**Background**

A small workshop builds teaching robots to order for single customers: schools, clubs and museums. It needs a cardboard robot that stands on a table and acts out short scenes. Pupils should see how it works, open it and program it.

**Goals**

- Each arm swings from 20° behind hanging to 110° forward.
- The head turns 50° and nods 12° each way.
- The mouth rises and falls by 20 mm, and the eyebrow by 10 mm.
- It notices a person in front of it and plays tunes. The volume is set by hand from outside.
- The body opens without tools, and a programming cable can be plugged in with the body shut.
- Every motor can be changed without cutting card or glue.

**Constraints**

- Volume: 30 a year.
- Size at rest, with the arms hanging and the head straight: at most 550 mm high, 280 mm wide and 230 mm deep.
- Mass: at most 600 g without the mains adapter.
- Stability: it stands in any pose on a table that slopes by 5°, and its own moves don't tip it on a level one.
- Handling: with the body held, the neck takes a sideways push of 1 N at the top of the head. The supply plug and the volume control take 10 N along their axes.
- Supply: 5 V from a plug-in adapter with a 5.5 x 2.5 mm barrel plug, straight or elbow. It draws at most 23 W with everything loaded.
- Electrical faults: a reversed plug or a 9 V adapter does no damage, and a short in one motor's lead doesn't stop the other motors for good.
- Controller: the customers' own lessons use boards of the Uno R3 pattern (69 x 53 mm, contacts at 2.54 mm pitch), so the robot must take one.
- Environment: indoors, dry, at room temperature.

---

**What the moves and the table ask**

There are six moves: two shoulders, head turn, head nod, mouth and eyebrow. None carries a payload, so the loads are the robot's own weight, a hand on the head, and tipping.

I estimate 435 g, with the centre of mass about 200 mm up. The torso is 62 mm deep, so the rear edge lies 31 mm behind its middle. Nodding back 15° moves the 90 g head's centre by 19 mm and the whole robot's by 4 mm; arms held back take 1 mm more. That leaves 26 mm, and it tips at atan(26/200) = 7°.

**Where the weight goes**

| Choice | Taken | Alternative | Why it loses |
|---|---|---|---|
| Stance | Flat legs reaching 140 mm ahead of the chest | Torso on its own base | Forward tipping would have only 31 mm of lever |
| Boards | Low on the inside of the chest | On the back lid | 50 g moved back 38 mm costs 4 mm of the 26, and wires would tie the lid |
| Neck | Pipe through a collar above the turn servo | Head straight on the servo's horn | 1 N at the head's top bends the output shaft with 0.2 N m |
| Head pivot | Fork on both sides of the pipe | Horn side only | The spline alone would take the side push |
| Limbs | Three plies of thin card, the middle one fluted | Solid 3 mm card | 3.7 times the weight |

The torso is a folded tray of 180 x 62 x 280 mm. The head is a wrap-round carton of 134 x 50 x 197 mm, 16 mm above it.

**Six equal servos**

One 12 g micro servo serves every axis: 0.18 N m at stall (0.16 N m behind the resistor in its branch), 0.06 N m taken as steady, 500°/s free.

| Axis | Torque needed | Working |
|---|---|---|
| Shoulder | 0.005 N m | 0.006 kg x 9.81 x 0.08 m |
| Turn | 0.03 N m | 0.00015 kg m² x 175 rad/s² (full speed in 0.05 s) |
| Nod | 0.017 N m | 0.09 kg x 9.81 x 0.075 m x sin 15° |
| Mouth | 0.025 N m | 0.7 N cord pull (estimate) x 35.2 mm of arm at 40° |
| Eyebrow | 0.005 N m | 0.3 N cord pull (estimate) x 16 mm of arm at 40° |

For the moves, speed matters more than torque; only the push on the head, checked below, asks for a stronger nod servo. At 500°/s the nodding head holds 0.030 J (½ x 0.0008 kg m² x 8.7²). Tipping the robot takes 0.007 J (0.435 kg x 9.81 x 1.7 mm of lift). The controller therefore ramps the nod to 150°/s, which leaves 0.003 J.

**A neck that spares the shafts**

A 25 x 2 mm PVC pipe, 103 mm long, stands on the turn servo's round horn. A printed mount holds the servo and carries a 25.5 mm collar about 31 mm above the spline. A push of 1 N acts 221 mm above the collar, so the spline sees 221/31 = 7 N and the collar 8 N.

The nod servo sits in a bay milled into the pipe. About half a ring remains there, with a section modulus near 100 mm³, so the push gives 184/100 = 2 MPa.

The fork joins the horn on one side and a 3 mm pin on the other, 36 mm apart. The push acts 173 mm above them and puts 5 N on each. At 15° the pipe needs 19.4 mm of the floor opening's 20.5 mm ahead of the axis.

**A face drawn with two cords**

Each face servo stands behind the card and only its output comes through. A printed lever runs 1.7 mm clear of the face and moves an elastic cord.

At 40° the mouth's lever draws 16 mm of cord. Glued at the far hole, the 25 mm beyond the tip would stretch by over 60 %. The cord therefore slides through that hole and runs on free for 115 mm inside, which brings the stretch to 11 %. The eyebrow draws 6 mm out of 65 and needs no such run.

**Pieces for thirty a year**

Laser cutting and printing need no dies or moulds at this volume.

| Pieces | Material | Process | What it asks of the shape |
|---|---|---|---|
| Torso tray, two bridges | Card 1.2 mm | Laser, fold | Creases of 2.4 mm outside radius |
| Speaker rings | Card 1.2 mm | Laser | Flat |
| Back lid, head front and back | Card 1 mm | Laser, fold | Mitred flaps on the head |
| Arm and leg liners | Card 0.25 mm | Laser | Flat |
| Arm and leg fluting | Card 0.25 mm | Cut flat, corrugated hot | Parallel waves |
| Eyes | White card 0.25 mm | Laser | Flat |
| Turn mount, shoulder frames, nod fork, face mounts, levers, board carrier | PLA | Filament printing | One flat face down |
| Neck pipe | PVC | Saw, mill, drill | Cuts from the foot, back and both sides |
| Servo shield | FR4 | Etched and soldered board | Holes to the Uno pattern |

The main bought parts are the servos and horns, controller, 1 W amplifier, 40 mm loudspeaker, infrared motion sensor, potentiometer, supply socket, connectors, screws, cord, tape and hot glue.

**Current that stays off the controller**

Six stalled servos take 3.8 A, the amplifier 0.3 A and the controller 0.05 A: 4.2 A in all. That is too much to pass through the controller, so a shield on top of it feeds the servos directly.

Each branch has a resettable fuse that holds 0.75 A and trips at 1.5 A. Each servo's branch also has a 1 ohm resistor, which holds the stall to 0.64 A. It is wirewound, as a short puts up to 25 W on it (5 V x 5 A) until the fuse trips. Two MOSFETs stay off for a reversed plug and above 6 V. USB feeds only the controller.

The head's three leads run down inside the pipe, with loops for nod and turn, and leave by a notch at its foot. Mouth and eyebrow unplug in the head, the nod in the torso. The servo, sensor and volume leads run down the chest in split sleeves.

**Building it and getting back in**

1. Laminate the limbs and glue the torso on the legs.
2. Through the open back, fit boards, loudspeaker, socket, sensor and volume control. Glue the shoulder frames on from outside and screw the shoulder servos to them from inside, then fit the turn servo on its mount.
3. Screw on the arms. Lower the pipe through the collar and drive its horn screw down the open bore.
4. Thread the leads, then fit the nod servo and the fork.
5. Build the face, slide the head front onto the fork, and tape the head back on.
6. Plug in and hang the lid. It goes in 3 mm high and drops, with three tongues in the floor and two hooks over the shoulder servos.

**Check against the brief**

The model that follows doesn't yet hold the USB lead and its holder, the stronger nod servo, the shoulder bearings or the supply switch called for below. They must be in before it is released, the last two unless the conditions given there make them needless.

- Arms: met, 30° back and 130° forward.
- Head: met, ±60° turn and ±15° nod.
- Mouth and eyebrow: met, 23 mm and 13 mm each way at the lever's tip.
- Sensing, tunes and volume: provided; range and loudness to be tested.
- Opening without tools: met, as the lid has no screws and comes out once lifted 3 mm by its finger hole. Plugging in a cable with the body shut: missed. The controller's port faces sideways, so the cable goes in with the lid off. A 20 mm hole then lets it out, and it can stay connected with the lid on. A short USB extension lead must stay in the port and end in a socket fixed to the torso behind that hole; its holder has to be worked out.
- Changing every motor: to be tested, for the head's tape. Glued in, the shoulder servos would have to be cut out. Each is therefore screwed from inside to a printed frame, in which its two screws bite 4.3 mm (8 - 2.5 - 1.2). The frames are glued outside the side walls, clear of the lid's hooks. Packing tape on the head would have to be slit to reach the other servos, so the head is closed with removable tape; whether it holds through the moves and leaves the card whole is to be tried. The turn servo's horn screw lies under the nod servo. To free that one, the head must shift 2.5 mm sideways. A floor opening of 29 mm would give only 2 mm, and the card would have to be sprung; at 31 mm it gives (31 - 25)/2 = 3 mm.
- Size: met, 496 mm high, 243 mm wide and 202 mm deep at rest.
- Mass: 435 g estimated; to be weighed. The shop stocks only solid card, and at 0.8 g/cm³ that brings it nearer 550 g. The USB lead, its holder and the resistors add perhaps 30 g (a guess), which would make that 580 g of the 600. What the stronger nod servo, any shoulder bearings and a switch add must fit in the 20 g left.
- 5° slope: met by estimate, at 7°.
- Own moves: to be tested. The nod alone passes by the energy sum, but both arms at full speed add about 0.004 J (2 x ½ x 0.00005 kg m² x 8.7²), and together they reach the 0.007 J that tips the robot. The controller therefore also holds the shoulders to 250°/s: they then add 0.001 J, and the sum falls to 0.004 J.
- 1 N on the head: missed with the head fully turned and nodded, otherwise to be tested. The pipe is hardly stressed, but the servo shafts have no stated side rating. With the head turned 60°, the push also asks 0.15 N m of the nod servo (1 N x 173 mm x sin 60°), close to its stall, which its resistor lowers to 0.16 N m. Nodded 15°, the head's own weight adds 0.017 N m. That makes 0.167 N m, far above the steady 0.06 N m too, so the nod gives way. It needs a stronger servo, whose current must go through the fuse and supply sums again.
- 10 N on plug and volume control: to be tested.
- 5 V and 23 W: met by the sum for the present servos, at 21 W, and to be measured. The servos' 0.7 A is stated at 4.8 V; at a full 5 V it becomes 0.73 A, and without resistors the sum would be 23.6 W. With 1 ohm in its branch a servo takes 5 V/(4.8/0.7 + 1) ohm = 0.64 A, so the sum is 5 V x (6 x 0.64 + 0.35) A = 21 W, and the stall torque 0.16 N m (0.18 x 0.64/0.7). The socket is rated at 5 A and carries 4.2 A. Its face lies 1.3 mm below the lid's, so a straight or an elbow plug should seat; to be tried.
- Electrical faults: the MOSFETs and fuses are meant to cover them, but the program only describes these parts and the resistors and doesn't model them; to be tested, also whether a resistor outlasts a short until its fuse trips.
- Uno R3 board: met, as four of the carrier's six bosses and the shield's strips fit a board of 68.6 x 53.3 mm with contacts at 2.54 mm.
- 30 a year, indoors and dry: met; no piece needs a cutting die or a mould, though the fluting needs a pair of ridged rolls, and bare card suits a dry room.

Two more weak spots stay open. The arms hang on their splines alone, so 1 N sideways on a hand bends the joint with 0.16 N m; each shoulder needs a bearing of its own, or a side rating from the servo's maker that covers this. The only way to stop the robot is to pull its plug; a switch in the supply line must be added, unless the customer, who has yet to be asked, wants none.

design.py (build123d, millimetres) builds the pieces and their assembly, and ends with product, the parts list, where each made piece names the folder of its shop programs. Part 1 of 2:

FILE: design.py
"""Actor: two folded boxes, six micro servos, a controller and a sound stage."""

import math
from itertools import pairwise

from build123d import *


TURN = 5
NOD = 2

# Board
BOARD = 1.2
CREASE = 2 * BOARD  # outside radius of a crease
LIGHT_BOARD = 1  # of the head and the back lid
LIGHT_CREASE = 2 * LIGHT_BOARD
# Arms and legs are B flute. From carton board each is one cut, along the liner's outline; the shop stocks only solid card,
# which shows no flutes and weighs 3.7 times as much, so it builds that board from its three plies
LIMB_BOARD = 3
PAPER = 0.25
FLUTE_PITCH = 6.5
FLUTE_ANGLE = 38
FLUTE_RISE = LIMB_BOARD - 3 * PAPER  # of the fluting's middle
FLUTE_PEAK = FLUTE_PITCH / 4 * math.tan(math.radians(FLUTE_ANGLE))
FLUTE_R = (FLUTE_PEAK - FLUTE_RISE / 2) / (1 / math.cos(math.radians(FLUTE_ANGLE)) - 1)
FILM = 0.1  # tape and labels

# Torso: the tray of a mailer box, standing on one of its rolled walls
TORSO_W, TORSO_D, TORSO_H = 180, 62, 280
ROLL = 5 * BOARD  # thickness of a rolled double wall
WING_L, WING_DROP = 45, 0.8  # corner wings inside the rolled walls
LOCK_SLOT_W, LOCK_TONGUE_W, LOCK_PLAY = 45, 40, 0.5
NECK_HOLE = 36
CHEST_HOLE_X, CHEST_HOLE_Z = 58, 193
SENSOR_HOLE, VOLUME_HOLE = 12, 7
SHOULDER_Z = 222
CHEST_IN = -TORSO_D / 2 + BOARD  # y of the chest's inner face
SPEAKER_AT = (-7, 28)  # y and z on the left wall
SOUND_HOLE, SOUND_PITCH = 5, 6.5
SOCKET_X, SOCKET_Z = 46, 22

# Back lid: it goes in raised, and drops with three tongues into the floor and two hooks over the shoulder servos
LID_Y = TORSO_D / 2 - 3.5  # its outer face
LID_TIGHT = 0.6  # the side flaps spring in by half of this each
LID_LIFT, LID_CATCH, LID_PLAY = 3, 2.6, 0.3
LID_W, LID_TOP = TORSO_W - 2 * BOARD + LID_TIGHT, TORSO_H - ROLL - LID_LIFT - LID_PLAY
LID_TOP_FLAP, FLAP_BEVEL, HOOK_H = 8, 4, 12
LID_TONGUE_W, LID_TONGUE_X = 20, (-72, 0, 72)
FINGER_HOLE, FINGER_Z = 18, 240
PLUG_HOLE = 16
USB_HOLE, USB_Z = 20, 62  # lets a programming cable out with the back shut

# Head: a wrap-round carton with mitred ends
HEAD_W, HEAD_D, HEAD_H = 134, 50, 197
NECK_GAP = 16
MITRE_GAP, SEAM_GAP = 1.8, 0.2
MITRE = HEAD_D / 2 - LIGHT_BOARD - MITRE_GAP  # half the base of a pointed flap, and its height
TUCK_FLAP = 15
THROAT_W, THROAT_L = 31, 41  # room for the pipe through the whole nod, and for the shift that frees the nod horn; in the floor it is open to the back
FACE_Y = -HEAD_D / 2
FACE_IN = FACE_Y + LIGHT_BOARD
EYE_D, EYE_X, EYE_Z = 38, 25, 118
BROW_Z, BROW_SPAN, BROW_PIVOT, BROW_REACH = 154, 100, -36, 24
MOUTH_Z, MOUTH_SPAN, MOUTH_PIVOT, MOUTH_REACH = 58, 70, -27, 40
CORD_D, CORD_HOLE, SPLINE_HOLE = 3.5, 4.5, 8.5
CORD_GLUED, MOUTH_CORD_RUN = 12, 115  # behind the face: the glued ends, and the free length that the mouth draws on
GLUE_DAB = (8, 7, 4.6)
SEAM_TAPE_W, SEAM_TAPE_LONG, SEAM_TAPE_SHORT = 27, 55, 14
FACE_TAPE_W, FACE_TAPE_Z = 38, (112, 182)
BROW_TAPE_W, BROW_TAPE_Z = 24, (133, 167)
LABEL, LABEL_AT = (76, 38), (-2, 3)
SMALL_LABEL, SMALL_LABEL_AT = (70, 25), (-5, 8)

# Arms: corners as (back, up, radius) from the shoulder's axis
ARM_OUTLINE = [
    (27, 11, 1), (6, 12, 20), (-11, 16, 20), (-22, 15, 5), (-23, -10, 30), (-12, -46, 8), (-31, -88, 4), (-26, -161, 2),
    (-13, -156, 4), (-6, -106, 1), (0, -136, 2), (9, -128, 6), (14, -81, 1), (21, -114, 2), (30, -101, 15), (31, -44, 1), (18, -33, 1), (21, -14, 30),
]
ARM_FLUTED_TO = 10  # the fluting ends on its last whole crest
ARM_SPLAY = 6
ARM_HOLE = 4.5
GLUE_BED_L, GLUE_BED_W, GLUE_FILM = 42, 12, 1

# Legs
LEG_W, LEG_REACH = 116, 140
SPLIT_L, SPLIT_W = 86, 27
LEG_LAP = TORSO_D  # glued under the whole depth of the torso

# Micro servo, 12 g: z = 0 under the ears, the lead leaves at +x
SERVO_L, SERVO_W = 22.3, 11.8
SERVO_UP, SERVO_DOWN = 6.4, 15.9
SERVO_NOSE = 6.15  # from the output's axis to the nearer end
SERVO_MID = SERVO_NOSE - SERVO_L / 2
EARS_L, EAR_T, EAR_PITCH, EAR_HOLE = 31.8, 2.5, 27.8, 2
COLLAR_D, COLLAR_H, GEAR_CAP_D = 11.6, 4, 5.6
COLLAR_TOP = SERVO_UP + COLLAR_H
SPLINE_D, SPLINE_ROOT, SPLINE_TEETH, SPLINE_H = 4.8, 4.3, 21, 3  # 21-tooth micro servo spline
SPLINE_TOP = COLLAR_TOP + SPLINE_H
LEAD_Z, LEAD_W, LEAD_T = 4 - SERVO_DOWN, 4, 1.1
SERVO_WINDOW = (SERVO_L + 0.5, SERVO_W + 0.5)
HORN_LOW, HORN_TOP = COLLAR_TOP + 0.5, SPLINE_TOP + 1.2
HORN_HUB, HORN_T, HORN_REACH, HORN_ROOT, HORN_TIP = 6.8, 1.5, 18, 5.2, 3.4
HORN_HOLE, HORN_HOLE_PITCH, HORN_FIRST_HOLE = 1, 2.5, 8.5
HORN_SCREW, HORN_SCREW_L, HORN_SCREW_HOLE = 2, 4, 2.2
ROUND_HORN_D, ROUND_HORN_RIM = 21.9, 1.2
HORN_PLAY = 0.15  # a side, in a printed pocket
EAR_X = (SERVO_MID - EAR_PITCH / 2, SERVO_MID + EAR_PITCH / 2)
EAR_SCREW, EAR_SCREW_L, EAR_PILOT, EAR_POST = 2, 8, 1.6, 5

# Face levers
LEVER_HUB, LEVER_TIP, LEVER_T = 10, 7, 4
LEVER_SLOT_W, LEVER_SLOT_TO = 2, 17
LEVER_Z = HORN_TOP - HORN_T  # its back, on the servo's axis: 1.7 clear of the face

# Neck: z = 0 at the torso's top
PIPE_D, PIPE_WALL = 25, 2
PIPE_SEAT_D, PIPE_SEAT_DEEP, PIPE_CHAMFER = ROUND_HORN_D + 0.3, HORN_TOP - HORN_LOW, 0.3  # takes the round horn
PIPE_DOWN = 40
NOD_UP = 24  # nod axis above the head's floor
NOD_Z = NECK_GAP + NOD_UP
NOD_X = PIPE_D / 2  # the nod servo's ears lie on the pipe
PIPE_L = PIPE_DOWN + NOD_Z - EAR_X[0] + 4.1
BAY_Z = PIPE_DOWN + NOD_Z - SERVO_MID  # middle of the nod servo's bay, from the pipe's foot
BAY_END, BAY_R, BAY_RELIEF_TO, BAY_RELIEF = -8.2, 4.5, 5.5, 5  # the relief passes the servo's lead
WIRE_NOTCH_W, WIRE_NOTCH_H = 12, 18  # passes a lead's plug
TURN_EAR_Z = -PIPE_DOWN - HORN_LOW

# Printed mounts
WALL = 1.6
BUSH_OD, BUSH_BORE, BUSH_T, BUSH_PLAY = 32, PIPE_D + 0.5, 5, 0.4  # the turn mount's collar; its play in the torso's top
MOUNT_WEB_TO = -10  # y at which the turn mount's sides end, clear of the leads
CHEEK_T, CHEEK_H, FORK_H = 3.2, 14, 33
FORK_X = (-PIPE_D / 2 - 3.5 - CHEEK_T, NOD_X + HORN_TOP - HORN_T)  # where each cheek begins; the 3.5 lets the horn onto its spline
FORK_TAB_Y, FORK_TAB_L, FORK_PLAY = -15, 8, 0.3
NOD_SCREW_L = 6
NOD_PIN, NOD_PIN_L, NOD_PIN_SEAT, NOD_PIN_HOLE, NOD_BOSS_H = 3, 16, 3.1, 3.2, 2.8
FACE_MOUNT_H = COLLAR_TOP - EAR_T
FACE_FOOT = (44, -15, 4.5, 1.2)  # long, from and to across the servo, thick

# Card brackets
VOLUME_BRIDGE = (28, 10, 28, 10)  # wide, high, long, foot
SOCKET_Y = LID_Y - LIGHT_BOARD - LID_PLAY - 2  # the socket's face lies 1.3 under the lid's, so that an elbow plug seats
SOCKET_BRIDGE = (24, SOCKET_Y - CHEST_IN, 2 * (SOCKET_Z - ROLL), 8)
SOCKET_TAB_Y, SOCKET_TAB_L = 10, 14

# Controller of the Arduino Uno R3 pattern: x, y from its corner by the supply jack
PCB = 1.6
PITCH = 2.54
UNO_L, UNO_W = 68.58, 53.34
UNO_HOLES, UNO_HOLE_D = [(13.97, 2.54), (15.24, 50.8), (66.04, 7.62), (66.04, 35.56)], 3.2
UNO_ROWS = {"power": (27.94, 2.54, 8), "analog": (50.8, 2.54, 6), "low": (45.72, 50.8, 8), "high": (18.796, 50.8, 10)}  # first pin, pins
SOCKET_H = 8.5
PIN, PIN_GRIP, PIN_OUT, PIN_TAIL, PIN_HOLE = 0.64, 0.6, 6, 3, 1

# Servo shield, in the controller's x and y
SHIELD_FROM, SHIELD_R = 16.5, 2
SHIELD_Z = PCB + SOCKET_H + PITCH
HEADER_FIRST, HEADER_STEP, SERVO_ROW, EXTRA_ROW = 26, 7.5, 39, 22
SERVO_LEADS = ["left shoulder", "turn", "nod", "brow", "mouth", "right shoulder"]
EXTRA_LEADS = ["volume", "amplifier", "sensor"]
HEADERS = {name: (HEADER_FIRST + k * HEADER_STEP, SERVO_ROW) for k, name in enumerate(SERVO_LEADS)}
HEADERS |= {name: (HEADER_FIRST + k * HEADER_STEP, EXTRA_ROW) for k, name in enumerate(EXTRA_LEADS, start=3)}
HEADER_W, HEADER_BASE, HEADER_WALL, HEADER_H, HEADER_HOLE = 5.8, 3.2, 1, 11.7, 1.2  # KK 254, three ways
PLUG_W, PLUG_T, PLUG_H = 8.2, 4.4, 12.8
PLUG_TOP = HEADER_BASE + PLUG_H
TERMINAL_AT = (21.5, 22)
TERMINAL_PITCH, TERMINAL_FRONT, TERMINAL_BACK, TERMINAL_H = 5, 4, 3.6, 10
TERMINAL_CAGE, TERMINAL_PIN, TERMINAL_HOLE, TERMINAL_MOUTH = 3.8, 3.8, 1.3, 3.6

# Amplifier module and the carrier of both boards, in the controller's x and y
AMP_AT, AMP_W, AMP_L = (88, 27), 24, 44
AMP_HOLES, AMP_HOLE_D = [(-9, -19), (9, 19)], 2.5
AMP_IN, AMP_OUT = (-2, -13), (-3, 17)
CARRIER_AT = (18, 10)  # x and z of the controller's corner in the torso
CARRIER_L, CARRIER_W, CARRIER_T, CARRIER_MID = 94, 62, 1.6, (56, 27)
CARRIER_WINDOWS = [((40.5, 27), (41, 44)), ((86, 27), (22, 26))]
BOSS_D, BOSS_H, BOSS_PILOT = 6, 6.4, 1.8
BOSSES = UNO_HOLES + [(AMP_AT[0] + x, AMP_AT[1] + y) for x, y in AMP_HOLES]

# Cable covers on the inside of the chest
COVER_W, COVER_T, COVER_WALL, COVER_SLIT, COVER_L, COVER_Z = 19, 3.6, 0.4, 2, 40, 115
SPEAKER_RUN = 76  # z at which the loudspeaker's wires cross the chest
COVER_X = {"left": 42, "middle": -26, "right": -54}

# Extension leads of the three upper servos: z = 0 where the servo's plug bottoms in the socket
SERVO_PLUG = (8, 2.6, 14)  # wide, thick, long: JR pattern, three ways
SHROUD_W, SHROUD_T, SHROUD_DEEP, SHROUD_BACK = 10.6, 4, 10, 14
JOINT_X, FACE_JOINT_Z, NOD_JOINT_Z = {"brow": -7, "mouth": 7}, 104, 178

# Bought units of the sound stage and the supply
LENS_D, LENS_PROUD, SENSOR_D, SENSOR_DEPTH = 11.6, 2, 15, 7
POT_D, POT_DEPTH, POT_BUSH, POT_BUSH_L, POT_SHAFT, POT_L = 16.5, 8.5, 7, 7, 6, 15  # bush M7 x 0.75
POT_NUT, POT_TAB, POT_LUG, POT_LUG_REACH, POT_LUG_Z = 10, 7.8, 5, 17.5, -3.55
SPEAKER_W, SPEAKER_DEEP, SPEAKER_PITCH, SPEAKER_HOLE = 40, 18, 33, 3.2  # z = 0 behind the flange
SPEAKER_SHEET, SPEAKER_TRAY, SPEAKER_RIM, SPEAKER_OPEN, SPEAKER_GASKET = 0.8, 8, 34, 35, 2
MAGNET_D, MAGNET_HOLE, MAGNET_T, MAGNET_PLATE = 30, 14, 6, 2
SPEAKER_TAG_PITCH, SPEAKER_TAG_REACH = 6, 17.7
SPEAKER_RING_D = 42
JACK_FLANGE, JACK_NECK, JACK_FLATS, JACK_L, JACK_NUT = 13.8, 12, 11, 14, 14  # barrel 5.5 x 2.5, M12 x 1
JACK_TAG_L, JACK_TAG_PITCH = 4.5, 4

# Corners scored inside the chest and the face, for what is glued there: middle (x, z), width and height
CHEST_MARKS = [
    ((CARRIER_AT[0] - CARRIER_MID[0], CARRIER_AT[1] + CARRIER_MID[1]), CARRIER_L, CARRIER_W),
    ((CHEST_HOLE_X, CHEST_HOLE_Z), VOLUME_BRIDGE[0] + 2 * VOLUME_BRIDGE[3], VOLUME_BRIDGE[2]),
    *(((x, COVER_Z + COVER_L / 2), COVER_W, COVER_L) for x in COVER_X.values()),
]
FACE_MARKS = [
    *(((pivot - sum(FACE_FOOT[1:3]) / 2, height - SERVO_MID), FACE_FOOT[2] - FACE_FOOT[1], FACE_FOOT[0]) for pivot, height in ((MOUTH_PIVOT, MOUTH_Z), (BROW_PIVOT, BROW_Z))),
    ((MOUTH_SPAN / 2, MOUTH_Z + MOUTH_CORD_RUN + CORD_GLUED / 2), CORD_GLUED, CORD_GLUED),
]

ON = (Align.CENTER, Align.CENTER, Align.MIN)
UNDER = (Align.CENTER, Align.CENTER, Align.MAX)
HALF = BOARD / 2


def creased(plane, *path, thick=BOARD, radius=None):
    """Section of a board whose middle runs along path and is rounded at each corner, as a crease or to that radius."""
    radius = radius or 1.5 * thick
    path = [Vector(p) for p in path]
    ways = [(b - a).normalized() for a, b in pairwise(path)]
    left = lambda way, distance: Vector(-way.Y, way.X) * distance
    with BuildSketch() as section:
        with BuildLine():
            for side in (thick / 2, -thick / 2):
                reached = path[0] + left(ways[0], side)
                for corner, (before, after) in zip(path[1:], pairwise(ways)):
                    run = radius * (after - before).length / (after + before).length
                    start, end = corner - before * run + left(before, side), corner + after * run + left(after, side)
                    Line(reached, start)
                    TangentArc(start, end, tangent=before)
                    reached = end
                Line(reached, path[-1] + left(ways[-1], side))
            for end in (0, -1):
                Line(path[end] + left(ways[end], thick / 2), path[end] - left(ways[end], thick / 2))
        make_face()
    return plane * section.sketch


def both_sides(*half):
    """A path that is symmetric about its second axis, from its half on the plus side."""
    return [*((-u, v) for u, v in reversed(half)), *half]


def slip(plane, *corners):
    """A flat outline on plane."""
    with BuildSketch() as outline:
        Polygon(*corners, align=None)
    return plane * outline.sketch


# ---------------------------------------------------------------- torso


def make_torso_tray():
    w, d, h = TORSO_W / 2, TORSO_D / 2, TORSO_H
    wing_z = BOARD + WING_DROP + HALF
    wall_z = wing_z - HALF + CREASE
    with BuildPart() as tray:
        # chest, with the top and bottom walls rolled over to the inside
        roll = [(CHEST_IN + 0.2, ROLL - HALF), (d - HALF, ROLL - HALF), (d - HALF, HALF), (-d + HALF, HALF)]
        extrude(creased(Plane.YZ, *roll, *((y, h - z) for y, z in reversed(roll))), amount=w - CREASE, both=True)
        with Locations((0, 0, HALF), (0, 0, h - HALF)):
            Box(TORSO_W, TORSO_D - 2 * CREASE, BOARD)
        # side walls and their corner wings
        extrude(creased(Plane.XY.offset(h / 2), *both_sides((w - HALF, -d + HALF), (w - HALF, d))), amount=h / 2 - wall_z, both=True)
        for side in (1, -1):
            wings = [(w - WING_L, wing_z), (w - HALF, wing_z), (w - HALF, h - wing_z), (w - WING_L, h - wing_z)]
            extrude(creased(Plane.XZ, *((side * x, z) for x, z in wings)), amount=d - CREASE - BOARD, both=True)
        # lock slots, and the tongues of the rolled walls that stand in them
        slot = ROLL + LOCK_PLAY
        with Locations(*((0, -d + CREASE / 2, z) for z in (slot / 2, h - slot / 2))):
            Box(LOCK_SLOT_W, CREASE, slot, mode=Mode.SUBTRACT)
        with Locations(*((0, -d + CREASE, z) for z in (ROLL - HALF, h - ROLL + HALF))):
            Box(LOCK_TONGUE_W, 2 * CREASE, BOARD)
        with Locations((0, 0, h)):
            Hole(NECK_HOLE / 2, ROLL / 2)
            Hole((BUSH_OD + BUSH_PLAY) / 2, ROLL)  # the inner ply centres the turn mount
        with BuildSketch(Plane.XY.offset(ROLL)):  # slots in the floor's inner ply for the lid and the socket's bridge
            with Locations(*((x, LID_Y - LIGHT_BOARD / 2) for x in LID_TONGUE_X)):
                Rectangle(LID_TONGUE_W + 4 * LID_PLAY, LIGHT_BOARD + 2 * LID_PLAY)
            with Locations((SOCKET_X, SOCKET_TAB_Y)):
                with GridLocations(SOCKET_BRIDGE[0] - BOARD, 0, 2, 1):
                    Rectangle(BOARD + LID_PLAY, SOCKET_TAB_L + LID_PLAY)
        extrude(amount=-BOARD, mode=Mode.SUBTRACT)
        with BuildSketch(Plane.XZ.offset(d)):
            with Locations((-CHEST_HOLE_X, CHEST_HOLE_Z)):
                Circle(SENSOR_HOLE / 2)
            with Locations((CHEST_HOLE_X, CHEST_HOLE_Z)):
                Circle(VOLUME_HOLE / 2)
        extrude(amount=-BOARD, mode=Mode.SUBTRACT)
        with BuildSketch(Plane.YZ):
            with Locations((0, SHOULDER_Z)):
                Rectangle(*SERVO_WINDOW)
                with GridLocations(EAR_PITCH, 0, 2, 1):  # for the ear screws
                    Circle(EAR_HOLE / 2 + 0.2)
        extrude(amount=w, both=True, mode=Mode.SUBTRACT)
        with BuildSketch(Plane.YZ.offset(w)):  # sound holes
            with Locations(SPEAKER_AT):
                Circle(SOUND_HOLE / 2)
                for ring in (1, 2):
                    with PolarLocations(ring * SOUND_PITCH, 6 * ring):
                        Circle(SOUND_HOLE / 2)
        extrude(amount=-BOARD, mode=Mode.SUBTRACT)
    return tray.part


def make_back_lid():
    # Carries neither parts nor wires. Its outer face is z = 0, and y is the height in the torso
    mid, w = LIGHT_BOARD / 2, LID_W / 2
    # A side flap stands behind the shoulder servo's ears; its hook lies over the servo, drops in front of them and butts on the chest.
    flap, catch, tip = LID_Y - EARS_L / 2 - LID_PLAY, LID_Y + EARS_L / 2 + LID_PLAY, LID_Y - CHEST_IN - BOARD - LID_PLAY
    over, top = SHOULDER_Z + SERVO_W / 2 + LID_PLAY, LID_TOP - CREASE
    under = over - LID_PLAY - LID_CATCH
    side = [(ROLL, 0), (ROLL, flap - FLAP_BEVEL), (ROLL + FLAP_BEVEL, flap), (over, flap), (over, catch), (under + 1, catch), (under, catch + 1), (under, tip),
            (over + HOOK_H, tip), (top, flap), (top, 0)]
    with BuildPart() as lid:
        extrude(creased(Plane.XZ, *both_sides((w - mid, mid), (w - mid, TORSO_D)), thick=LIGHT_BOARD), amount=TORSO_H, dir=(0, 1, 0))
        extrude(slip(Plane.YZ, *side), amount=LID_W, both=True, mode=Mode.INTERSECT)
        extrude(creased(Plane.YZ, (FINGER_Z, mid), (LID_TOP - mid, mid), (LID_TOP - mid, LID_TOP_FLAP), thick=LIGHT_BOARD), amount=w - CREASE, both=True)
        with BuildSketch():
            with Locations(*((x, ROLL) for x in LID_TONGUE_X)):
                Rectangle(LID_TONGUE_W, 2 * LID_CATCH)
            chamfer(vertices().group_by(Axis.Y)[0], 1)
        extrude(amount=LIGHT_BOARD)
        with BuildSketch():
            for at, d in (((0, FINGER_Z), FINGER_HOLE), ((SOCKET_X, SOCKET_Z), PLUG_HOLE), ((SOCKET_X, USB_Z), USB_HOLE)):
                with Locations(at):
                    Circle(d / 2)
        extrude(amount=LIGHT_BOARD, mode=Mode.SUBTRACT)
    return lid.part


def make_turn_mount():
    seat, top = TURN_EAR_Z + EAR_T, -ROLL
    left, right, bore = EAR_X[0] - EAR_POST / 2, BUSH_OD / 2, BUSH_BORE / 2
    post = EAR_SCREW_L - EAR_T + 0.5
    with BuildPart() as mount:
        # back and sides
        with BuildSketch(Plane.XY.offset(seat)):
            with Locations((left, CHEST_IN)):
                Rectangle(right - left, MOUNT_WEB_TO - CHEST_IN, align=Align.MIN)
            with Locations((left + WALL, CHEST_IN + WALL)):
                Rectangle(right - left - 2 * WALL, TORSO_D, align=Align.MIN, mode=Mode.SUBTRACT)
        extrude(amount=top - seat)
        with BuildSketch(Plane.XZ.offset(-CHEST_IN)):
            with Locations(((left + right) / 2, (seat + top) / 2)):
                RectangleRounded(right - left - 2 * EAR_POST - 2 * WALL, top - seat - 2 * post - 4 * WALL, 4)
        extrude(amount=-WALL, mode=Mode.SUBTRACT)
        # seat: two beams for the ears, and a web that stops the servo's flank
        with Locations(*((x, CHEST_IN, seat) for x in EAR_X)):
            Box(EAR_POST, EAR_POST - CHEST_IN, post, align=(Align.CENTER, Align.MIN, Align.MIN))
        with Locations((left, CHEST_IN, seat)):
            Box(right - left, -SERVO_WINDOW[1] / 2 - CHEST_IN, WALL, align=Align.MIN)
        with Locations(*(Location((x, 0, seat), (180, 0, 0)) for x in EAR_X)):
            CounterSinkHole(EAR_PILOT / 2, EAR_PILOT / 2 + 0.3, post, 90)
        # collar, with a spigot for the inner ply
        with BuildSketch(Plane.XY.offset(top)):
            Polygon((left, CHEST_IN), (right, CHEST_IN), (right, 0), (-right, 0), (left, MOUNT_WEB_TO), align=None)
            Circle(right)
        extrude(amount=-BUSH_T)
        with Locations((0, 0, top)):
            Cone(right, right - BOARD / 2, BOARD, align=ON)
        with BuildSketch(Plane.XY.offset(top + BOARD)):  # its bore is printed lying, with a roof of 45 degrees
            Circle(bore)
            with BuildSketch():
                with Locations(Rot(Z=45)):
                    Rectangle(bore, bore, align=Align.MIN)
                Rectangle(BUSH_BORE, BUSH_BORE + 0.6, mode=Mode.INTERSECT)
        extrude(amount=-BUSH_T - BOARD, mode=Mode.SUBTRACT)
        chamfer(mount.faces().sort_by(Axis.Z)[-1].inner_wires()[0].edges(), 0.4)
    return mount.part


def bridge(wide, high, long, foot):
    """A hat of board whose top is z = 0 and whose feet lie on z = -high."""
    with BuildPart() as hat:
        path = both_sides((wide / 2 - HALF, -HALF), (wide / 2 - HALF, HALF - high), (wide / 2 + foot, HALF - high))
        extrude(creased(Plane.XZ, *path), amount=long / 2, both=True)
    return hat.part


def make_volume_bridge():
    # Takes the volume control's nut behind the chest
    with BuildPart() as part:
        add(bridge(*VOLUME_BRIDGE))
        Hole(POT_BUSH / 2 + 0.15, BOARD)
        with Locations((-POT_TAB, 0)):
            Hole(1.5, BOARD)  # for the locating tab
    return part.part


def make_socket_bridge():
    # Stands against the chest with two tabs in the floor, and takes the push and pull of the supply plug
    with BuildPart() as part:
        add(bridge(*SOCKET_BRIDGE))
        with Locations((0, SOCKET_BRIDGE[2] / 2, SOCKET_TAB_Y - SOCKET_Y)):
            with GridLocations(SOCKET_BRIDGE[0] - BOARD, 0, 2, 1):
                Box(BOARD, 2 * LID_CATCH, SOCKET_TAB_L)
        chamfer(part.edges().group_by(Axis.Y)[-1].filter_by(Axis.X), 1)
        extrude(jack_section(0.3), amount=-BOARD, mode=Mode.SUBTRACT)
    return part.part


def make_speaker_ring():
    # Two of these keep the cone off the wall
    with BuildPart() as ring:
        with BuildSketch():
            Circle(SPEAKER_RING_D / 2)
            Circle(SPEAKER_OPEN / 2, mode=Mode.SUBTRACT)
        extrude(amount=BOARD)
    return ring.part


# ---------------------------------------------------------------- head


def head_half(front):
    """One wall with its two mitred side flaps, one lid with its two pointed flaps, and a tuck flap."""
    # The carton is parted along its lower back edge, so that the servos go in after folding
    # Only the four seam tapes close it: with them peeled off, the back comes off for service.
    w, d = HEAD_W / 2, HEAD_D / 2
    thick, mid, crease = LIGHT_BOARD, LIGHT_BOARD / 2, LIGHT_CREASE
    way = 1 if front else -1
    y = lambda depth: way * (depth - d)  # measured from this half's wall
    z = lambda height: height if front else HEAD_H - height  # measured from this half's lid
    flat, seam = thick + crease, d - SEAM_GAP / 2
    with BuildPart() as half:
        wrap = [(TUCK_FLAP, HEAD_H - thick - mid), (mid, HEAD_H - thick - mid), (mid, mid), (HEAD_D - thick, mid)]
        extrude(creased(Plane.YZ, *((y(a), z(b)) for a, b in wrap), thick=thick), amount=w - crease, both=True)
        extrude(creased(Plane.XY.offset(HEAD_H / 2), *both_sides((w - mid, y(mid)), (w - mid, y(seam))), thick=thick), amount=HEAD_H / 2 - flat, both=True)
        for height, up in ((flat, 1), (HEAD_H - flat, -1)):
            mitre = slip(Plane.YZ, (y(crease), height), (y(seam), height), (y(seam), height + up * (seam - crease)))
            for side in (1, -1):
                extrude(mitre.moved(Pos(X=side * w)), amount=thick, dir=(-side, 0, 0), mode=Mode.SUBTRACT)
        with BuildPart():
            extrude(creased(Plane.XZ, *both_sides((w - mid, z(mid)), (w - mid, z(crease + MITRE))), thick=thick), amount=MITRE, both=True)
            point = both_sides((0, z(crease + MITRE)), (MITRE, z(crease)), (MITRE, z(0)))
            extrude(slip(Plane.YZ, *dict.fromkeys(point)), amount=w, both=True, mode=Mode.INTERSECT)
        with BuildSketch():
            SlotOverall(THROAT_L, THROAT_W, rotation=90)
        extrude(amount=crease, mode=Mode.SUBTRACT)
    return half.part


def make_head_front():
    with BuildPart() as front:
        add(head_half(True))
        with BuildSketch():  # the floor slides past the pipe, and takes the tabs of the nod fork
            Rectangle(THROAT_W, HEAD_D, align=(Align.CENTER, Align.MIN))
            with Locations(*((x + CHEEK_T / 2, FORK_TAB_Y) for x in FORK_X)):
                Rectangle(CHEEK_T + FORK_PLAY, FORK_TAB_L + FORK_PLAY)
        extrude(amount=LIGHT_BOARD, mode=Mode.SUBTRACT)
        with BuildSketch(Plane.XZ.offset(-FACE_Y)):
            for height, span, pivot in ((BROW_Z, BROW_SPAN, BROW_PIVOT), (MOUTH_Z, MOUTH_SPAN, MOUTH_PIVOT)):
                with Locations((-span / 2, height), (span / 2, height)):
                    Circle(CORD_HOLE / 2)
                with Locations((pivot, height)):
                    Circle(SPLINE_HOLE / 2)
        extrude(amount=-LIGHT_BOARD, mode=Mode.SUBTRACT)
    return front.part


def make_head_back():
    return head_half(False)


def make_nod_fork():
    # Carries the head on both sides of the pipe: one cheek is keyed and screwed to the nod horn, the other holds a pin
    floor, low, high = LIGHT_BOARD, NOD_UP - CHEEK_H / 2, NOD_UP + CHEEK_H / 2
    tab_from, tab_to = FORK_TAB_Y - FORK_TAB_L / 2, FORK_TAB_Y + FORK_TAB_L / 2
    root = [(FACE_IN, FORK_H), (FACE_IN, floor + WALL), (FACE_IN + WALL, floor), (tab_from, floor), (tab_from + floor, 0), (tab_to - floor, 0), (tab_to, floor)]
    pin_side, horn_side = FORK_X
    with BuildPart() as fork:
        with Locations((pin_side, FACE_IN, floor + WALL)):
            Box(horn_side + CHEEK_T - pin_side, WALL, FORK_H - floor - WALL, align=Align.MIN)
        for x, end in ((pin_side, CHEEK_H / 2), (horn_side, HORN_REACH + 2 * WALL)):
            extrude(slip(Plane.YZ.offset(x), *root, (0, low), (end, low), (end, high), (0, high)), amount=CHEEK_T, dir=(1, 0, 0))
        with Locations(Location((pin_side, 0, NOD_UP), (0, -90, 0))):
            Cone(CHEEK_H / 2 - 0.5, CHEEK_H / 2 - 0.5 - NOD_BOSS_H, NOD_BOSS_H, align=ON)
        with Locations(Location((pin_side - NOD_BOSS_H, 0, NOD_UP), (0, -90, 0))):
            CounterSinkHole(NOD_PIN_SEAT / 2, NOD_PIN_SEAT / 2 + 0.3, NOD_BOSS_H + CHEEK_T, 90)
        pocket = Plane((horn_side, 0, NOD_UP), (0, 1, 0), (1, 0, 0))
        extrude(pocket * horn_outline(2, HORN_PLAY), amount=HORN_T, dir=(1, 0, 0), mode=Mode.SUBTRACT)
        with Locations(pocket):
            Cylinder(HORN_SCREW_HOLE / 2 + 0.1, CHEEK_T, align=ON, mode=Mode.SUBTRACT)
    return fork.part


def make_face_mount():
    # Sets a face servo so far back that only its spline comes through. It is glued on z = 0, and is open toward the cord's hole
    long, inner, outer, thick = FACE_FOOT
    rail = -SERVO_WINDOW[1] / 2 - WALL
    with BuildPart() as mount:
        with Locations((SERVO_MID, inner)):
            Box(long, outer - inner, thick, align=(Align.CENTER, Align.MIN, Align.MIN))
        with Locations((SERVO_MID, rail)):
            Box(EAR_PITCH + EAR_POST, outer - rail, FACE_MOUNT_H, align=(Align.CENTER, Align.MIN, Align.MIN))
        with Locations((SERVO_MID, 0)):
            Box(*SERVO_WINDOW, FACE_MOUNT_H, align=ON, mode=Mode.SUBTRACT)
        with Locations(*((x, 0, FACE_MOUNT_H) for x in EAR_X)):
            CounterSinkHole(EAR_PILOT / 2, EAR_PILOT / 2 + 0.3, FACE_MOUNT_H, 90)
    return mount.part


def make_eye():
    """A paper disc; its rim and pupil are drawn on with a marker."""
    with BuildPart() as eye:
        with BuildSketch():
            Circle(EYE_D / 2)
        extrude(amount=PAPER)
    return eye.part


def horn_outline(arms, play=0):
    tip = HORN_REACH - HORN_TIP / 2
    with BuildSketch() as outline:
        with PolarLocations(0, arms):
            Polygon((0, -HORN_ROOT / 2 - play), (tip, -HORN_TIP / 2 - play), (tip, HORN_TIP / 2 + play), (0, HORN_ROOT / 2 + play), align=None)
        with PolarLocations(tip, arms):
            Circle(HORN_TIP / 2 + play)
        Circle(HORN_HUB / 2 + play)
    return outline.sketch


def lever(reach):
    """Lengthens a single horn, which lies in a pocket in its back; the cord is glued to its tip."""
    tip = reach - LEVER_TIP / 2
    lean = math.degrees(math.asin((LEVER_HUB - LEVER_TIP) / 2 / tip))
    root, end = Vector(0, LEVER_HUB / 2).rotate(Axis.Z, -lean), Vector(tip, 0) + Vector(0, LEVER_TIP / 2).rotate(Axis.Z, -lean)
    with BuildPart() as part:
        with BuildSketch():
            with BuildLine():
                Line(root, end)
                ThreePointArc(end, (reach, 0), (end.X, -end.Y))
                Line((end.X, -end.Y), (root.X, -root.Y))
                ThreePointArc((root.X, -root.Y), (-LEVER_HUB / 2, 0), root)
            make_face()
        extrude(amount=LEVER_T)
        chamfer(part.edges().group_by(Axis.Z)[-1], 0.5)
        extrude(horn_outline(1, HORN_PLAY), amount=HORN_T, dir=(0, 0, 1), mode=Mode.SUBTRACT)
        chamfer(part.faces().sort_by(Axis.Z)[0].inner_wires()[0].edges(), 0.3)
        with BuildSketch():  # the screw's head and the slot that shows beside it
            Circle(ARM_HOLE / 2)
            with Locations((LEVER_SLOT_TO / 2, 0)):
                SlotOverall(LEVER_SLOT_TO, LEVER_SLOT_W)
        extrude(amount=LEVER_T, mode=Mode.SUBTRACT)
    return part.part


def make_mouth_lever():
    return lever(MOUTH_REACH)


def make_brow_lever():
    return lever(BROW_REACH)


def make_glue_dab():
    """Hot glue round the eyebrow's cord, on its lever's tip."""
    long, wide, high = GLUE_DAB
    with BuildPart() as dab:
        with BuildSketch():
            RectangleRounded(long, wide, 3)
        extrude(amount=high)
        fillet(dab.edges().group_by(Axis.Z)[-1], 2)
        with BuildSketch(Plane.YZ):
            SlotOverall(2 * CORD_D + 0.4, CORD_D + 0.2, rotation=90)
        extrude(amount=long, both=True, mode=Mode.SUBTRACT)
    return dab.part


def make_seam_tape():
    """Wraps an edge of the head that lies on the y axis, and is rubbed down into the mitres."""
    end, point = SEAM_TAPE_W / 2, -LIGHT_CREASE - MITRE
    with BuildPart() as tape:
        path = [(-SEAM_TAPE_SHORT, FILM / 2), (FILM / 2, FILM / 2), (FILM / 2, -SEAM_TAPE_LONG)]
        extrude(creased(Plane.XZ, *path, thick=FILM, radius=LIGHT_CREASE + FILM / 2), amount=end, both=True)
        for inset, mode in ((FILM, Mode.ADD), (2.5 * FILM, Mode.SUBTRACT)):
            near, far = point - inset, point - MITRE_GAP + inset
            vee = slip(Plane.YZ.offset(FILM), (0, near), (-end, near + end), (-end, far + end), (0, far), (end, far + end), (end, near + end))
            extrude(vee, amount=LIGHT_BOARD - inset, dir=(-1, 0, 0), mode=mode)
    return tape.part


def make_face_tape():
    with BuildPart() as tape:
        with BuildSketch():
            with Locations((0, sum(FACE_TAPE_Z) / 2)):
                Rectangle(FACE_TAPE_W, FACE_TAPE_Z[1] - FACE_TAPE_Z[0])
            with Locations((-EYE_X, EYE_Z), (EYE_X, EYE_Z)):
                Circle(EYE_D / 2 + FILM, mode=Mode.SUBTRACT)  # ends at the eyes and doesn't lap them
        extrude(amount=FILM)
    return tape.part


def make_brow_tape():
    with BuildPart() as tape:
        with Locations((0, sum(BROW_TAPE_Z) / 2)):
            Box(BROW_TAPE_W, BROW_TAPE_Z[1] - BROW_TAPE_Z[0], FILM, align=ON)
    return tape.part


def make_label(size=LABEL):
    with BuildPart() as label:
        with BuildSketch():
            RectangleRounded(*size, 3)
        extrude(amount=FILM)
    return label.part


# ---------------------------------------------------------------- neck


def make_neck_pipe():
    with BuildPart() as pipe:
        with BuildSketch():
            Circle(PIPE_D / 2)
            Circle(PIPE_D / 2 - PIPE_WALL, mode=Mode.SUBTRACT)
        extrude(amount=PIPE_L)
        with Locations(Rot(X=180)):
            CounterSinkHole(PIPE_SEAT_D / 2, PIPE_SEAT_D / 2 + PIPE_CHAMFER, PIPE_SEAT_DEEP, 90)
        # the nod servo slides into its bay from behind, and is screwed to the wall by its ears
        low, high = BAY_Z - SERVO_WINDOW[0] / 2, BAY_Z + SERVO_WINDOW[0] / 2
        with BuildSketch(Plane.XZ.offset(SERVO_WINDOW[1] / 2)) as bay:
            Polygon((PIPE_D, low), (PIPE_D, high), (BAY_END, high), (BAY_END, low - BAY_RELIEF), (BAY_RELIEF_TO, low - BAY_RELIEF), (BAY_RELIEF_TO, low), align=None)
            fillet(bay.vertices().filter_by(lambda v: v.X < PIPE_D / 2 and abs(v.Y - low) > 1), BAY_R)
        extrude(amount=-PIPE_D, mode=Mode.SUBTRACT)
        with Locations(*(Location((PIPE_D / 2, 0, PIPE_DOWN + NOD_Z - x), (0, 90, 0)) for x in EAR_X)):
            Hole(EAR_PILOT / 2, 2 * PIPE_WALL)
        with Locations(Location((-PIPE_D / 2, 0, PIPE_DOWN + NOD_Z), (0, -90, 0))):
            Hole(NOD_PIN_HOLE / 2, 2 * PIPE_WALL)  # the nod's pin turns here
        with Locations((0, PIPE_D / 2)):
            Box(WIRE_NOTCH_W, PIPE_D, WIRE_NOTCH_H, align=ON, mode=Mode.SUBTRACT)  # lets the leads out
    return pipe.part


def make_nod_pin():
    with BuildPart() as pin:
        Cylinder(NOD_PIN / 2, NOD_PIN_L, align=ON)
        chamfer(pin.edges().filter_by(GeomType.CIRCLE), 0.3)
    return pin.part


# ---------------------------------------------------------------- arms and legs


def arm_outline():
    with BuildSketch() as outline:
        with BuildLine():
            FilletPolyline(*(corner[:2] for corner in ARM_OUTLINE), radius=[corner[2] for corner in ARM_OUTLINE], close=True)
        make_face()
        Circle(ARM_HOLE / 2, mode=Mode.SUBTRACT)
    return outline.sketch


def arm_fluting_outline():
    with BuildSketch() as outline:
        add(arm_outline())
        split(bisect_by=Plane.XZ.offset(-ARM_FLUTED_TO))
    return outline.sketch


def leg_outline():
    """y = 0 under the chest."""
    half = [(SPLIT_W / 2, -LEG_REACH), (LEG_W / 2, -LEG_REACH), (LEG_W / 2, LEG_LAP)]
    with BuildSketch() as outline:
        Polygon(*both_sides(*half)[:3], (0, SPLIT_L - LEG_REACH), *half, align=None)
        fillet(outline.vertices().filter_by(lambda v: v.X != 0), 1)
    return outline.sketch


def crests(outline):
    """Numbers of the fluting's crests, from before the outline to past it; crest k lies at y = k half pitches, the even ones on top."""
    box = outline.bounding_box()
    return range(math.floor(2 * box.min.Y / FLUTE_PITCH) - 1, math.ceil(2 * box.max.Y / FLUTE_PITCH) + 2)


def liner(outline):
    with BuildPart() as part:
        extrude(outline, amount=PAPER, dir=(0, 0, 1))
    return part.part


def fluting(outline):
    """The corrugated paper between two liners, the lower of which lies on z = 0."""
    wave = [(k * FLUTE_PITCH / 2, LIMB_BOARD / 2 + FLUTE_PEAK * (-1) ** k) for k in crests(outline)]
    with BuildPart() as part:
        extrude(creased(Plane.YZ, *wave, thick=PAPER, radius=FLUTE_R), amount=LEG_W, both=True)
        extrude(outline, amount=LIMB_BOARD, dir=(0, 0, 1), mode=Mode.INTERSECT)
    return part.part


def make_arm_liner():
    return liner(arm_outline())


def make_arm_fluting():
    return fluting(arm_fluting_outline())


def make_leg_liner():
    return liner(leg_outline())


def make_leg_fluting():
    return fluting(leg_outline())


def make_glue_bed():
    """Hot glue round a double horn; it is thicker below, which splays the arm."""
    with BuildPart() as bed:
        with BuildSketch(Plane.XY.offset(HORN_TOP - HORN_T)):
            SlotOverall(GLUE_BED_L, GLUE_BED_W)
        extrude(amount=2 * HORN_T + GLUE_FILM)
        split(bisect_by=Plane(Pos(Z=HORN_TOP + GLUE_FILM) * Rot(X=-ARM_SPLAY)), keep=Keep.BOTTOM)
        extrude(Plane.XY.offset(HORN_TOP) * horn_outline(2), amount=HORN_T, dir=(0, 0, -1), mode=Mode.SUBTRACT)
        Hole(ARM_HOLE / 2)
    return bed.part


def make_shoulder_frame():
    # Glued outside the side wall, clear of the lid's hooks. The shoulder servo's ears are screwed to it from inside, through the wall
    seat, high = EAR_T + BOARD, EAR_SCREW_L - EAR_T - BOARD + 0.5
    with BuildPart() as frame:
        with Locations((SERVO_MID, 0, seat)):
            Box(EAR_PITCH + EAR_POST, SERVO_WINDOW[1] + 2 * WALL, high, align=ON)
            Box(*SERVO_WINDOW, high, align=ON, mode=Mode.SUBTRACT)
        with Locations(*(Location((x, 0, seat), (180, 0, 0)) for x in EAR_X)):
            CounterSinkHole(EAR_PILOT / 2, EAR_PILOT / 2 + 0.3, high, 90)
    return frame.part


# ---------------------------------------------------------------- servos


def collar_section():
    with BuildSketch(Plane.XY.offset(SERVO_UP)) as section:
        Circle(COLLAR_D / 2)
        with Locations((-COLLAR_D / 2 - 0.8, 0)):
            Circle(GEAR_CAP_D / 2)
    return section.sketch


def make_servo_case():
    with BuildPart() as case:
        with BuildSketch(Plane.XY.offset(-SERVO_DOWN)):
            with Locations((SERVO_MID, 0)):
                RectangleRounded(SERVO_L, SERVO_W, 0.6)
        extrude(amount=SERVO_DOWN + SERVO_UP)
        for z in (SERVO_UP - 3, LEAD_Z + 1):  # seams between lid, middle and floor
            with BuildSketch(Plane.XY.offset(z)):
                with Locations((SERVO_MID, 0)):
                    Rectangle(SERVO_L + 1, SERVO_W + 1)
                    Rectangle(SERVO_L - 0.5, SERVO_W - 0.5, mode=Mode.SUBTRACT)
            extrude(amount=0.25, mode=Mode.SUBTRACT)
        with BuildSketch():
            with Locations((SERVO_MID, 0)):
                RectangleRounded(EARS_L, SERVO_W, 1)
                with GridLocations(EAR_PITCH, 0, 2, 1):
                    Circle(EAR_HOLE / 2, mode=Mode.SUBTRACT)
        extrude(amount=EAR_T)
        extrude(collar_section(), amount=COLLAR_H)
        with Locations((0, 0, COLLAR_TOP)):
            Hole(SPLINE_D / 2 + 0.05, COLLAR_H)
        with Locations((SERVO_NOSE, 0, LEAD_Z)):
            Box(3, LEAD_W, LEAD_T + 0.5, mode=Mode.SUBTRACT)  # where the lead comes out
    return case.part


def spline_section():
    corners = [Vector((SPLINE_ROOT if k % 2 else SPLINE_D) / 2, 0).rotate(Axis.Z, 180 * k / SPLINE_TEETH) for k in range(2 * SPLINE_TEETH)]
    return slip(Plane.XY.offset(HORN_LOW), *corners)


def make_servo_output():
    with BuildPart() as output:
        with Locations((0, 0, SERVO_UP)):
            Cylinder(SPLINE_D / 2, HORN_LOW - SERVO_UP, align=ON)
        extrude(spline_section(), amount=SPLINE_TOP - HORN_LOW)
        with Locations((0, 0, SPLINE_TOP)):
            Hole(HORN_SCREW / 2, HORN_SCREW_L)
    return output.part


def horn(arms):
    """A stock horn with so many arms, or a round one."""
    with BuildPart() as part:
        with BuildSketch(Plane.XY.offset(HORN_TOP - HORN_T)):
            if arms:
                add(horn_outline(arms))
            else:
                Circle(ROUND_HORN_D / 2)
            for k in range(4 if arms else 1):
                with PolarLocations(HORN_FIRST_HOLE + k * HORN_HOLE_PITCH, arms or 8):
                    Circle(HORN_HOLE / 2, mode=Mode.SUBTRACT)
        extrude(amount=HORN_T)
        with Locations((0, 0, HORN_LOW)):
            if not arms:
                Cylinder(ROUND_HORN_D / 2, HORN_TOP - HORN_T - HORN_LOW, align=ON)
                Cylinder(ROUND_HORN_D / 2 - ROUND_HORN_RIM, HORN_TOP - HORN_T - HORN_LOW, align=ON, mode=Mode.SUBTRACT)
            Cylinder(HORN_HUB / 2 - 0.1, HORN_TOP - HORN_LOW, align=ON)
        extrude(spline_section(), amount=SPLINE_TOP - HORN_LOW, mode=Mode.SUBTRACT)
        Hole(HORN_SCREW_HOLE / 2)
    return part.part


def make_single_horn():
    return horn(1)


def make_double_horn():
    return horn(2)


def make_round_horn():
    return horn(0)


def pan_screw(d, length, head_d, head_h):
    with BuildPart() as screw:
        Cylinder(head_d / 2, head_h, align=ON)
        fillet(screw.edges().sort_by(Axis.Z)[-1], head_h / 2)
        Cylinder(d / 2, length, align=UNDER)
        chamfer(screw.edges().sort_by(Axis.Z)[0], d / 8)
        with Locations(*(Location((0, 0, head_h), (0, 0, a)) for a in (0, 90))):
            Box(head_d / 2, d / 4, head_h / 2, align=UNDER, mode=Mode.SUBTRACT)
    return screw.part


def make_horn_screw():
    return pan_screw(HORN_SCREW, HORN_SCREW_L, 4, 1.6)


def make_nod_screw():
    return pan_screw(HORN_SCREW, NOD_SCREW_L, 4, 1.6)


def make_ear_screw():
    return pan_screw(EAR_SCREW, EAR_SCREW_L, 3.8, 1.6)


def make_board_screw():
    return pan_screw(2.2, 6.5, 4.2, 1.8)


# ---------------------------------------------------------------- boards


def row_pins(name):
    x, y, count = UNO_ROWS[name]
    return [(x + k * PITCH, y) for k in range(count)]


def header_pins(name):
    """Signal, +5 V, ground."""
    x, y = HEADERS[name]
    return [(x, y + k * PITCH) for k in (1, 0, -1)]


def terminal_pins():
    """+5 V, ground."""
    return [(TERMINAL_AT[0], TERMINAL_AT[1] + k * TERMINAL_PITCH / 2) for k in (1, -1)]


def uno_rows(hole):
    """Section of the four rows of contacts."""
    with BuildSketch() as rows:
        for x, y, count in UNO_ROWS.values():
            with Locations((x + (count - 1) * PITCH / 2, y)):
                Rectangle(count * PITCH, PITCH)
                with GridLocations(PITCH, 0, count, 1):
                    Rectangle(hole, hole, mode=Mode.SUBTRACT)
    return rows.sketch


def make_board_carrier():
    with BuildPart() as carrier:
        with BuildSketch():
            with Locations(CARRIER_MID):
                RectangleRounded(CARRIER_L, CARRIER_W, 4)
            for middle, size in CARRIER_WINDOWS:
                with Locations(middle):
                    RectangleRounded(*size, 4, mode=Mode.SUBTRACT)
        extrude(amount=CARRIER_T)
        with Locations(*BOSSES):
            Cylinder(BOSS_D / 2, BOSS_H, align=ON)
        with Locations(*((x, y, BOSS_H) for x, y in BOSSES)):
            CounterSinkHole(BOSS_PILOT / 2, BOSS_PILOT / 2 + 0.3, BOSS_H, 90)
    return carrier.part

def make_servo_shield():
    with BuildPart() as shield:
        with BuildSketch():
            with Locations((SHIELD_FROM, 0)):
                RectangleRounded(UNO_L - SHIELD_FROM, UNO_W, SHIELD_R, align=Align.MIN)
            with Locations(*(pin for row in UNO_ROWS for pin in row_pins(row))):
                Circle(PIN_HOLE / 2, mode=Mode.SUBTRACT)
            with Locations(*(pin for name in HEADERS for pin in header_pins(name))):
                Circle(HEADER_HOLE / 2, mode=Mode.SUBTRACT)
            with Locations(*terminal_pins()):
                Circle(TERMINAL_HOLE / 2, mode=Mode.SUBTRACT)
        extrude(amount=PCB)
    return shield.part


def make_controller_board():
    with BuildPart() as board:
        with BuildSketch():
            edge = UNO_L - PITCH
            Polygon((0, 0), (edge, 0), (edge, 2.5), (UNO_L, 5), (UNO_L, 38), (edge, 40.5), (edge, UNO_W - 1.5), (edge - 1.5, UNO_W), (0, UNO_W), align=None)
            with Locations(*UNO_HOLES):
                Circle(UNO_HOLE_D / 2, mode=Mode.SUBTRACT)
        extrude(amount=PCB)
    return board.part


def make_controller_parts():
    with BuildPart() as parts:
        extrude(Plane.XY.offset(PCB) * uno_rows(PIN_GRIP), amount=SOCKET_H)  # sockets
        for middle, size in (((46.5, 16.5), (35.5, 9, 7)), ((20, 34.5), (5, 5, 1)), ((7.5, 17.5), (6.5, 3.5, 1.8)), ((4.7, 7.7), (13, 9, 10.8))):  # processor, USB bridge, regulator, jack
            with Locations((*middle, PCB)):
                Box(*size, align=ON)
        with Locations(Location((-2, 7.7, PCB + 6.3), (0, 90, 0))):
            Cylinder(3.15, 9, align=ON, mode=Mode.SUBTRACT)
    return parts.part


def make_controller_metal():
    with BuildPart() as metal:
        with Locations((1.7, 38, PCB)):  # USB type B
            Box(16, 12, 10.8, align=ON)
        with Locations((-3, 38, PCB + 5.4)):
            Box(10, 8.4, 7.8, mode=Mode.SUBTRACT)
        with Locations((18, 9, PCB), (25, 9, PCB)):  # capacitors
            Cylinder(3.15, 5.5, align=ON)
        with Locations((6, 49.5, PCB)):  # reset button
            Box(6, 6, 2.5, align=ON)
            Cylinder(1.5, 4, align=ON)
        with BuildSketch(Plane.XY.offset(PCB)):  # crystal
            with Locations((19, 26)):
                SlotOverall(11, 4.5)
        extrude(amount=3.5)
    return metal.part


def make_stacking_pins():
    """Pins of the four strips that hang under the shield from z = 0."""
    with BuildPart() as pins:
        with Locations(*((x, y, PIN_TAIL) for row in UNO_ROWS for x, y in row_pins(row))):
            Box(PIN, PIN, PIN_TAIL + PITCH + PIN_OUT, align=UNDER)
    return pins.part


def make_stacking_bars():
    with BuildPart() as bars:
        extrude(uno_rows(PIN), amount=-PITCH)
    return bars.part


def make_lead_header():
    with BuildPart() as header:
        Box(HEADER_W, 3 * PITCH, HEADER_BASE, align=ON)
        with Locations(((HEADER_WALL - HEADER_W) / 2, 0)):  # the wall that keys the plug
            Box(HEADER_WALL, 2 * PITCH, HEADER_H, align=ON)
        with Locations(*((0, k * PITCH, -PIN_TAIL) for k in (-1, 0, 1))):
            Box(PIN, PIN, PIN_TAIL + HEADER_BASE + PIN_OUT, align=ON)
    return header.part


def make_lead_plug():
    back = HEADER_WALL - HEADER_W / 2
    with BuildPart() as plug:
        with BuildSketch(Plane.XY.offset(HEADER_BASE)):
            with Locations((back + PLUG_T / 2, 0)):
                Rectangle(PLUG_T, PLUG_W)
            with Locations(*((back, side * (PITCH + 0.7)) for side in (1, -1))):  # key ribs
                Rectangle(2 * HEADER_WALL, 1)
        extrude(amount=PLUG_H)
        with GridLocations(0, PITCH, 1, 3):
            Box(PIN_GRIP, PIN_GRIP, HEADER_BASE + PIN_OUT + 1, align=ON, mode=Mode.SUBTRACT)
            with Locations((0, 0, PLUG_TOP)):
                Box(2, 1.8, 4, align=UNDER, mode=Mode.SUBTRACT)
    return plug.part


def make_terminal_housing():
    front, back = TERMINAL_FRONT, TERMINAL_BACK
    with BuildPart() as housing:
        with BuildSketch(Plane.YZ):
            Polygon((-front, 0), (back, 0), (back, 6.4), (back - 0.4, TERMINAL_H), (1.4 - front, TERMINAL_H), (-front, 6.4), align=None)
        extrude(amount=TERMINAL_PITCH, both=True)
        with GridLocations(TERMINAL_PITCH, 0, 2, 1):
            with Locations((0, -front, 1.2)):
                Box(TERMINAL_CAGE, front + 2.4, 5.2, align=(Align.CENTER, Align.MIN, Align.MIN), mode=Mode.SUBTRACT)
            with Locations((0, 0, 6)):
                Cylinder(TERMINAL_CAGE / 2 - 0.05, TERMINAL_H, align=ON, mode=Mode.SUBTRACT)
            Cylinder(0.55, 4, mode=Mode.SUBTRACT)
    return housing.part


def make_terminal_clamps():
    with BuildPart() as clamps:
        with GridLocations(TERMINAL_PITCH, 0, 2, 1):
            with Locations((0, 0, 1.2)):
                Box(TERMINAL_CAGE, 4.8, 5.2, align=ON)
            with Locations((0, 0, TERMINAL_MOUTH)):
                Box(TERMINAL_CAGE - 1.4, 6, 3.2, mode=Mode.SUBTRACT)
            with Locations((0, 0, -TERMINAL_PIN)):
                Cylinder(0.5, TERMINAL_PIN + 1.5, align=ON)
            with Locations((0, 0, 6.4)):  # screw
                Cylinder(1.8, 1.8, align=ON)
            with Locations((0, 0, 8.2)):
                Box(4, 0.6, 1.6, mode=Mode.SUBTRACT)
    return clamps.part


def make_amplifier_board():
    with BuildPart() as board:
        with BuildSketch():
            RectangleRounded(AMP_W, AMP_L, 1.5)
            with Locations(*AMP_HOLES):
                Circle(AMP_HOLE_D / 2, mode=Mode.SUBTRACT)
        extrude(amount=PCB)
    return board.part


def make_amplifier_parts():
    with BuildPart() as parts:
        with Locations((*AMP_IN, PCB)):
            add(make_lead_header())
        with Locations(Location((*AMP_OUT, PCB), (0, 0, 180))):
            add(make_terminal_housing())
        split(bisect_by=Plane.XY.offset(PCB))
        with Locations((-4, 2, PCB)):
            Box(6.4, 9.5, 4, align=ON)
        with Locations((6.5, 5, PCB), (6.5, -4, PCB)):
            Cylinder(3.15, 11, align=ON)
    return parts.part


def make_cable_cover():
    with BuildPart() as cover:
        with BuildSketch():
            SlotOverall(COVER_W, COVER_T)
            SlotOverall(COVER_W - 2 * COVER_WALL, COVER_T - 2 * COVER_WALL, mode=Mode.SUBTRACT)
            with Locations((0, COVER_T / 2)):  # the leads are pressed in through its slit
                Rectangle(COVER_SLIT, COVER_T, mode=Mode.SUBTRACT)
        extrude(amount=COVER_L)
    return cover.part


def make_servo_plug():
    with BuildPart() as plug:
        Box(*SERVO_PLUG, align=ON)
        with GridLocations(PITCH, 0, 3, 1):
            Box(PIN_GRIP, PIN_GRIP, PIN_OUT + 1, align=ON, mode=Mode.SUBTRACT)
            with Locations((0, 0, SERVO_PLUG[2])):
                Box(1.8, 1.8, 4, align=UNDER, mode=Mode.SUBTRACT)
    return plug.part


def make_extension_socket():
    with BuildPart() as socket:
        with Locations((0, 0, -SHROUD_BACK)):
            Box(SHROUD_W, SHROUD_T, SHROUD_BACK + SHROUD_DEEP, align=ON)
        Box(SERVO_PLUG[0] + 0.3, SERVO_PLUG[1] + 0.3, SHROUD_DEEP, align=ON, mode=Mode.SUBTRACT)
        with GridLocations(PITCH, 0, 3, 1):
            Box(PIN, PIN, PIN_OUT, align=ON)
            with Locations((0, 0, -SHROUD_BACK)):
                Box(1.8, 1.8, 4, align=ON, mode=Mode.SUBTRACT)
    return socket.part


# ---------------------------------------------------------------- sensor, volume control, loudspeaker, supply socket


def make_sensor_lens():
    """z = 0 on the chest's inner face."""
    with BuildPart() as lens:
        with BuildSketch(Plane.XZ):
            with BuildLine():
                Polyline((0, BOARD + LENS_PROUD), (0, 0), (LENS_D / 2, 0), (LENS_D / 2, HALF))
                TangentArc((0, BOARD + LENS_PROUD), (LENS_D / 2, HALF), tangent=(1, 0))
            make_face()
        revolve(axis=Axis.Z)
    return lens.part


def make_sensor_body():
    with BuildPart() as board:
        Cylinder(SENSOR_D / 2, SENSOR_DEPTH, align=UNDER)  # the element in its holder
        with Locations((0, 0, -SENSOR_DEPTH)):
            Box(8, 1, 11, align=UNDER)
        with Locations((0, 1, -11)):
            Box(3, 1.2, 1.6)
        with Locations((0, -1.5, -16.5)):
            Box(3 * PITCH, 2, PITCH)
    return board.part


def make_volume_body():
    with BuildPart() as body:
        Cylinder(POT_D / 2, POT_DEPTH, align=UNDER)
        fillet(body.edges().sort_by(Axis.Z)[0], 0.8)
        with Locations((0, 2.5 - POT_LUG_REACH / 2, -2.6)):  # the track's board, with its lugs
            Box(3 * POT_LUG - 1, POT_LUG_REACH - 5, 1.4)
        with Locations(*((k * POT_LUG, -POT_LUG_REACH / 2, POT_LUG_Z) for k in (-1, 0, 1))):
            Box(2.2, POT_LUG_REACH, 0.5)
        Cylinder(POT_BUSH / 2, POT_BUSH_L, align=ON)
        with Locations((POT_TAB, 0, 0.5)):
            Box(0.9, 2.4, 2)
        with Locations((0, 0, POT_BUSH_L)):
            Hole(POT_SHAFT / 2 + 0.05, POT_BUSH_L + 1.5)
    return body.part


def make_volume_shaft():
    with BuildPart() as shaft:
        with Locations((0, 0, POT_L)):
            Cylinder(POT_SHAFT / 2, POT_L + 1.4, align=UNDER)
        chamfer(shaft.edges().sort_by(Axis.Z)[-1], 0.5)
        with Locations((0, 0, POT_L)):
            Box(1, POT_SHAFT, 7, align=UNDER, mode=Mode.SUBTRACT)
            with PolarLocations(POT_SHAFT / 2, 18, start_angle=10):
                Box(0.5, 0.4, 7, align=UNDER, mode=Mode.SUBTRACT)
    return shaft.part
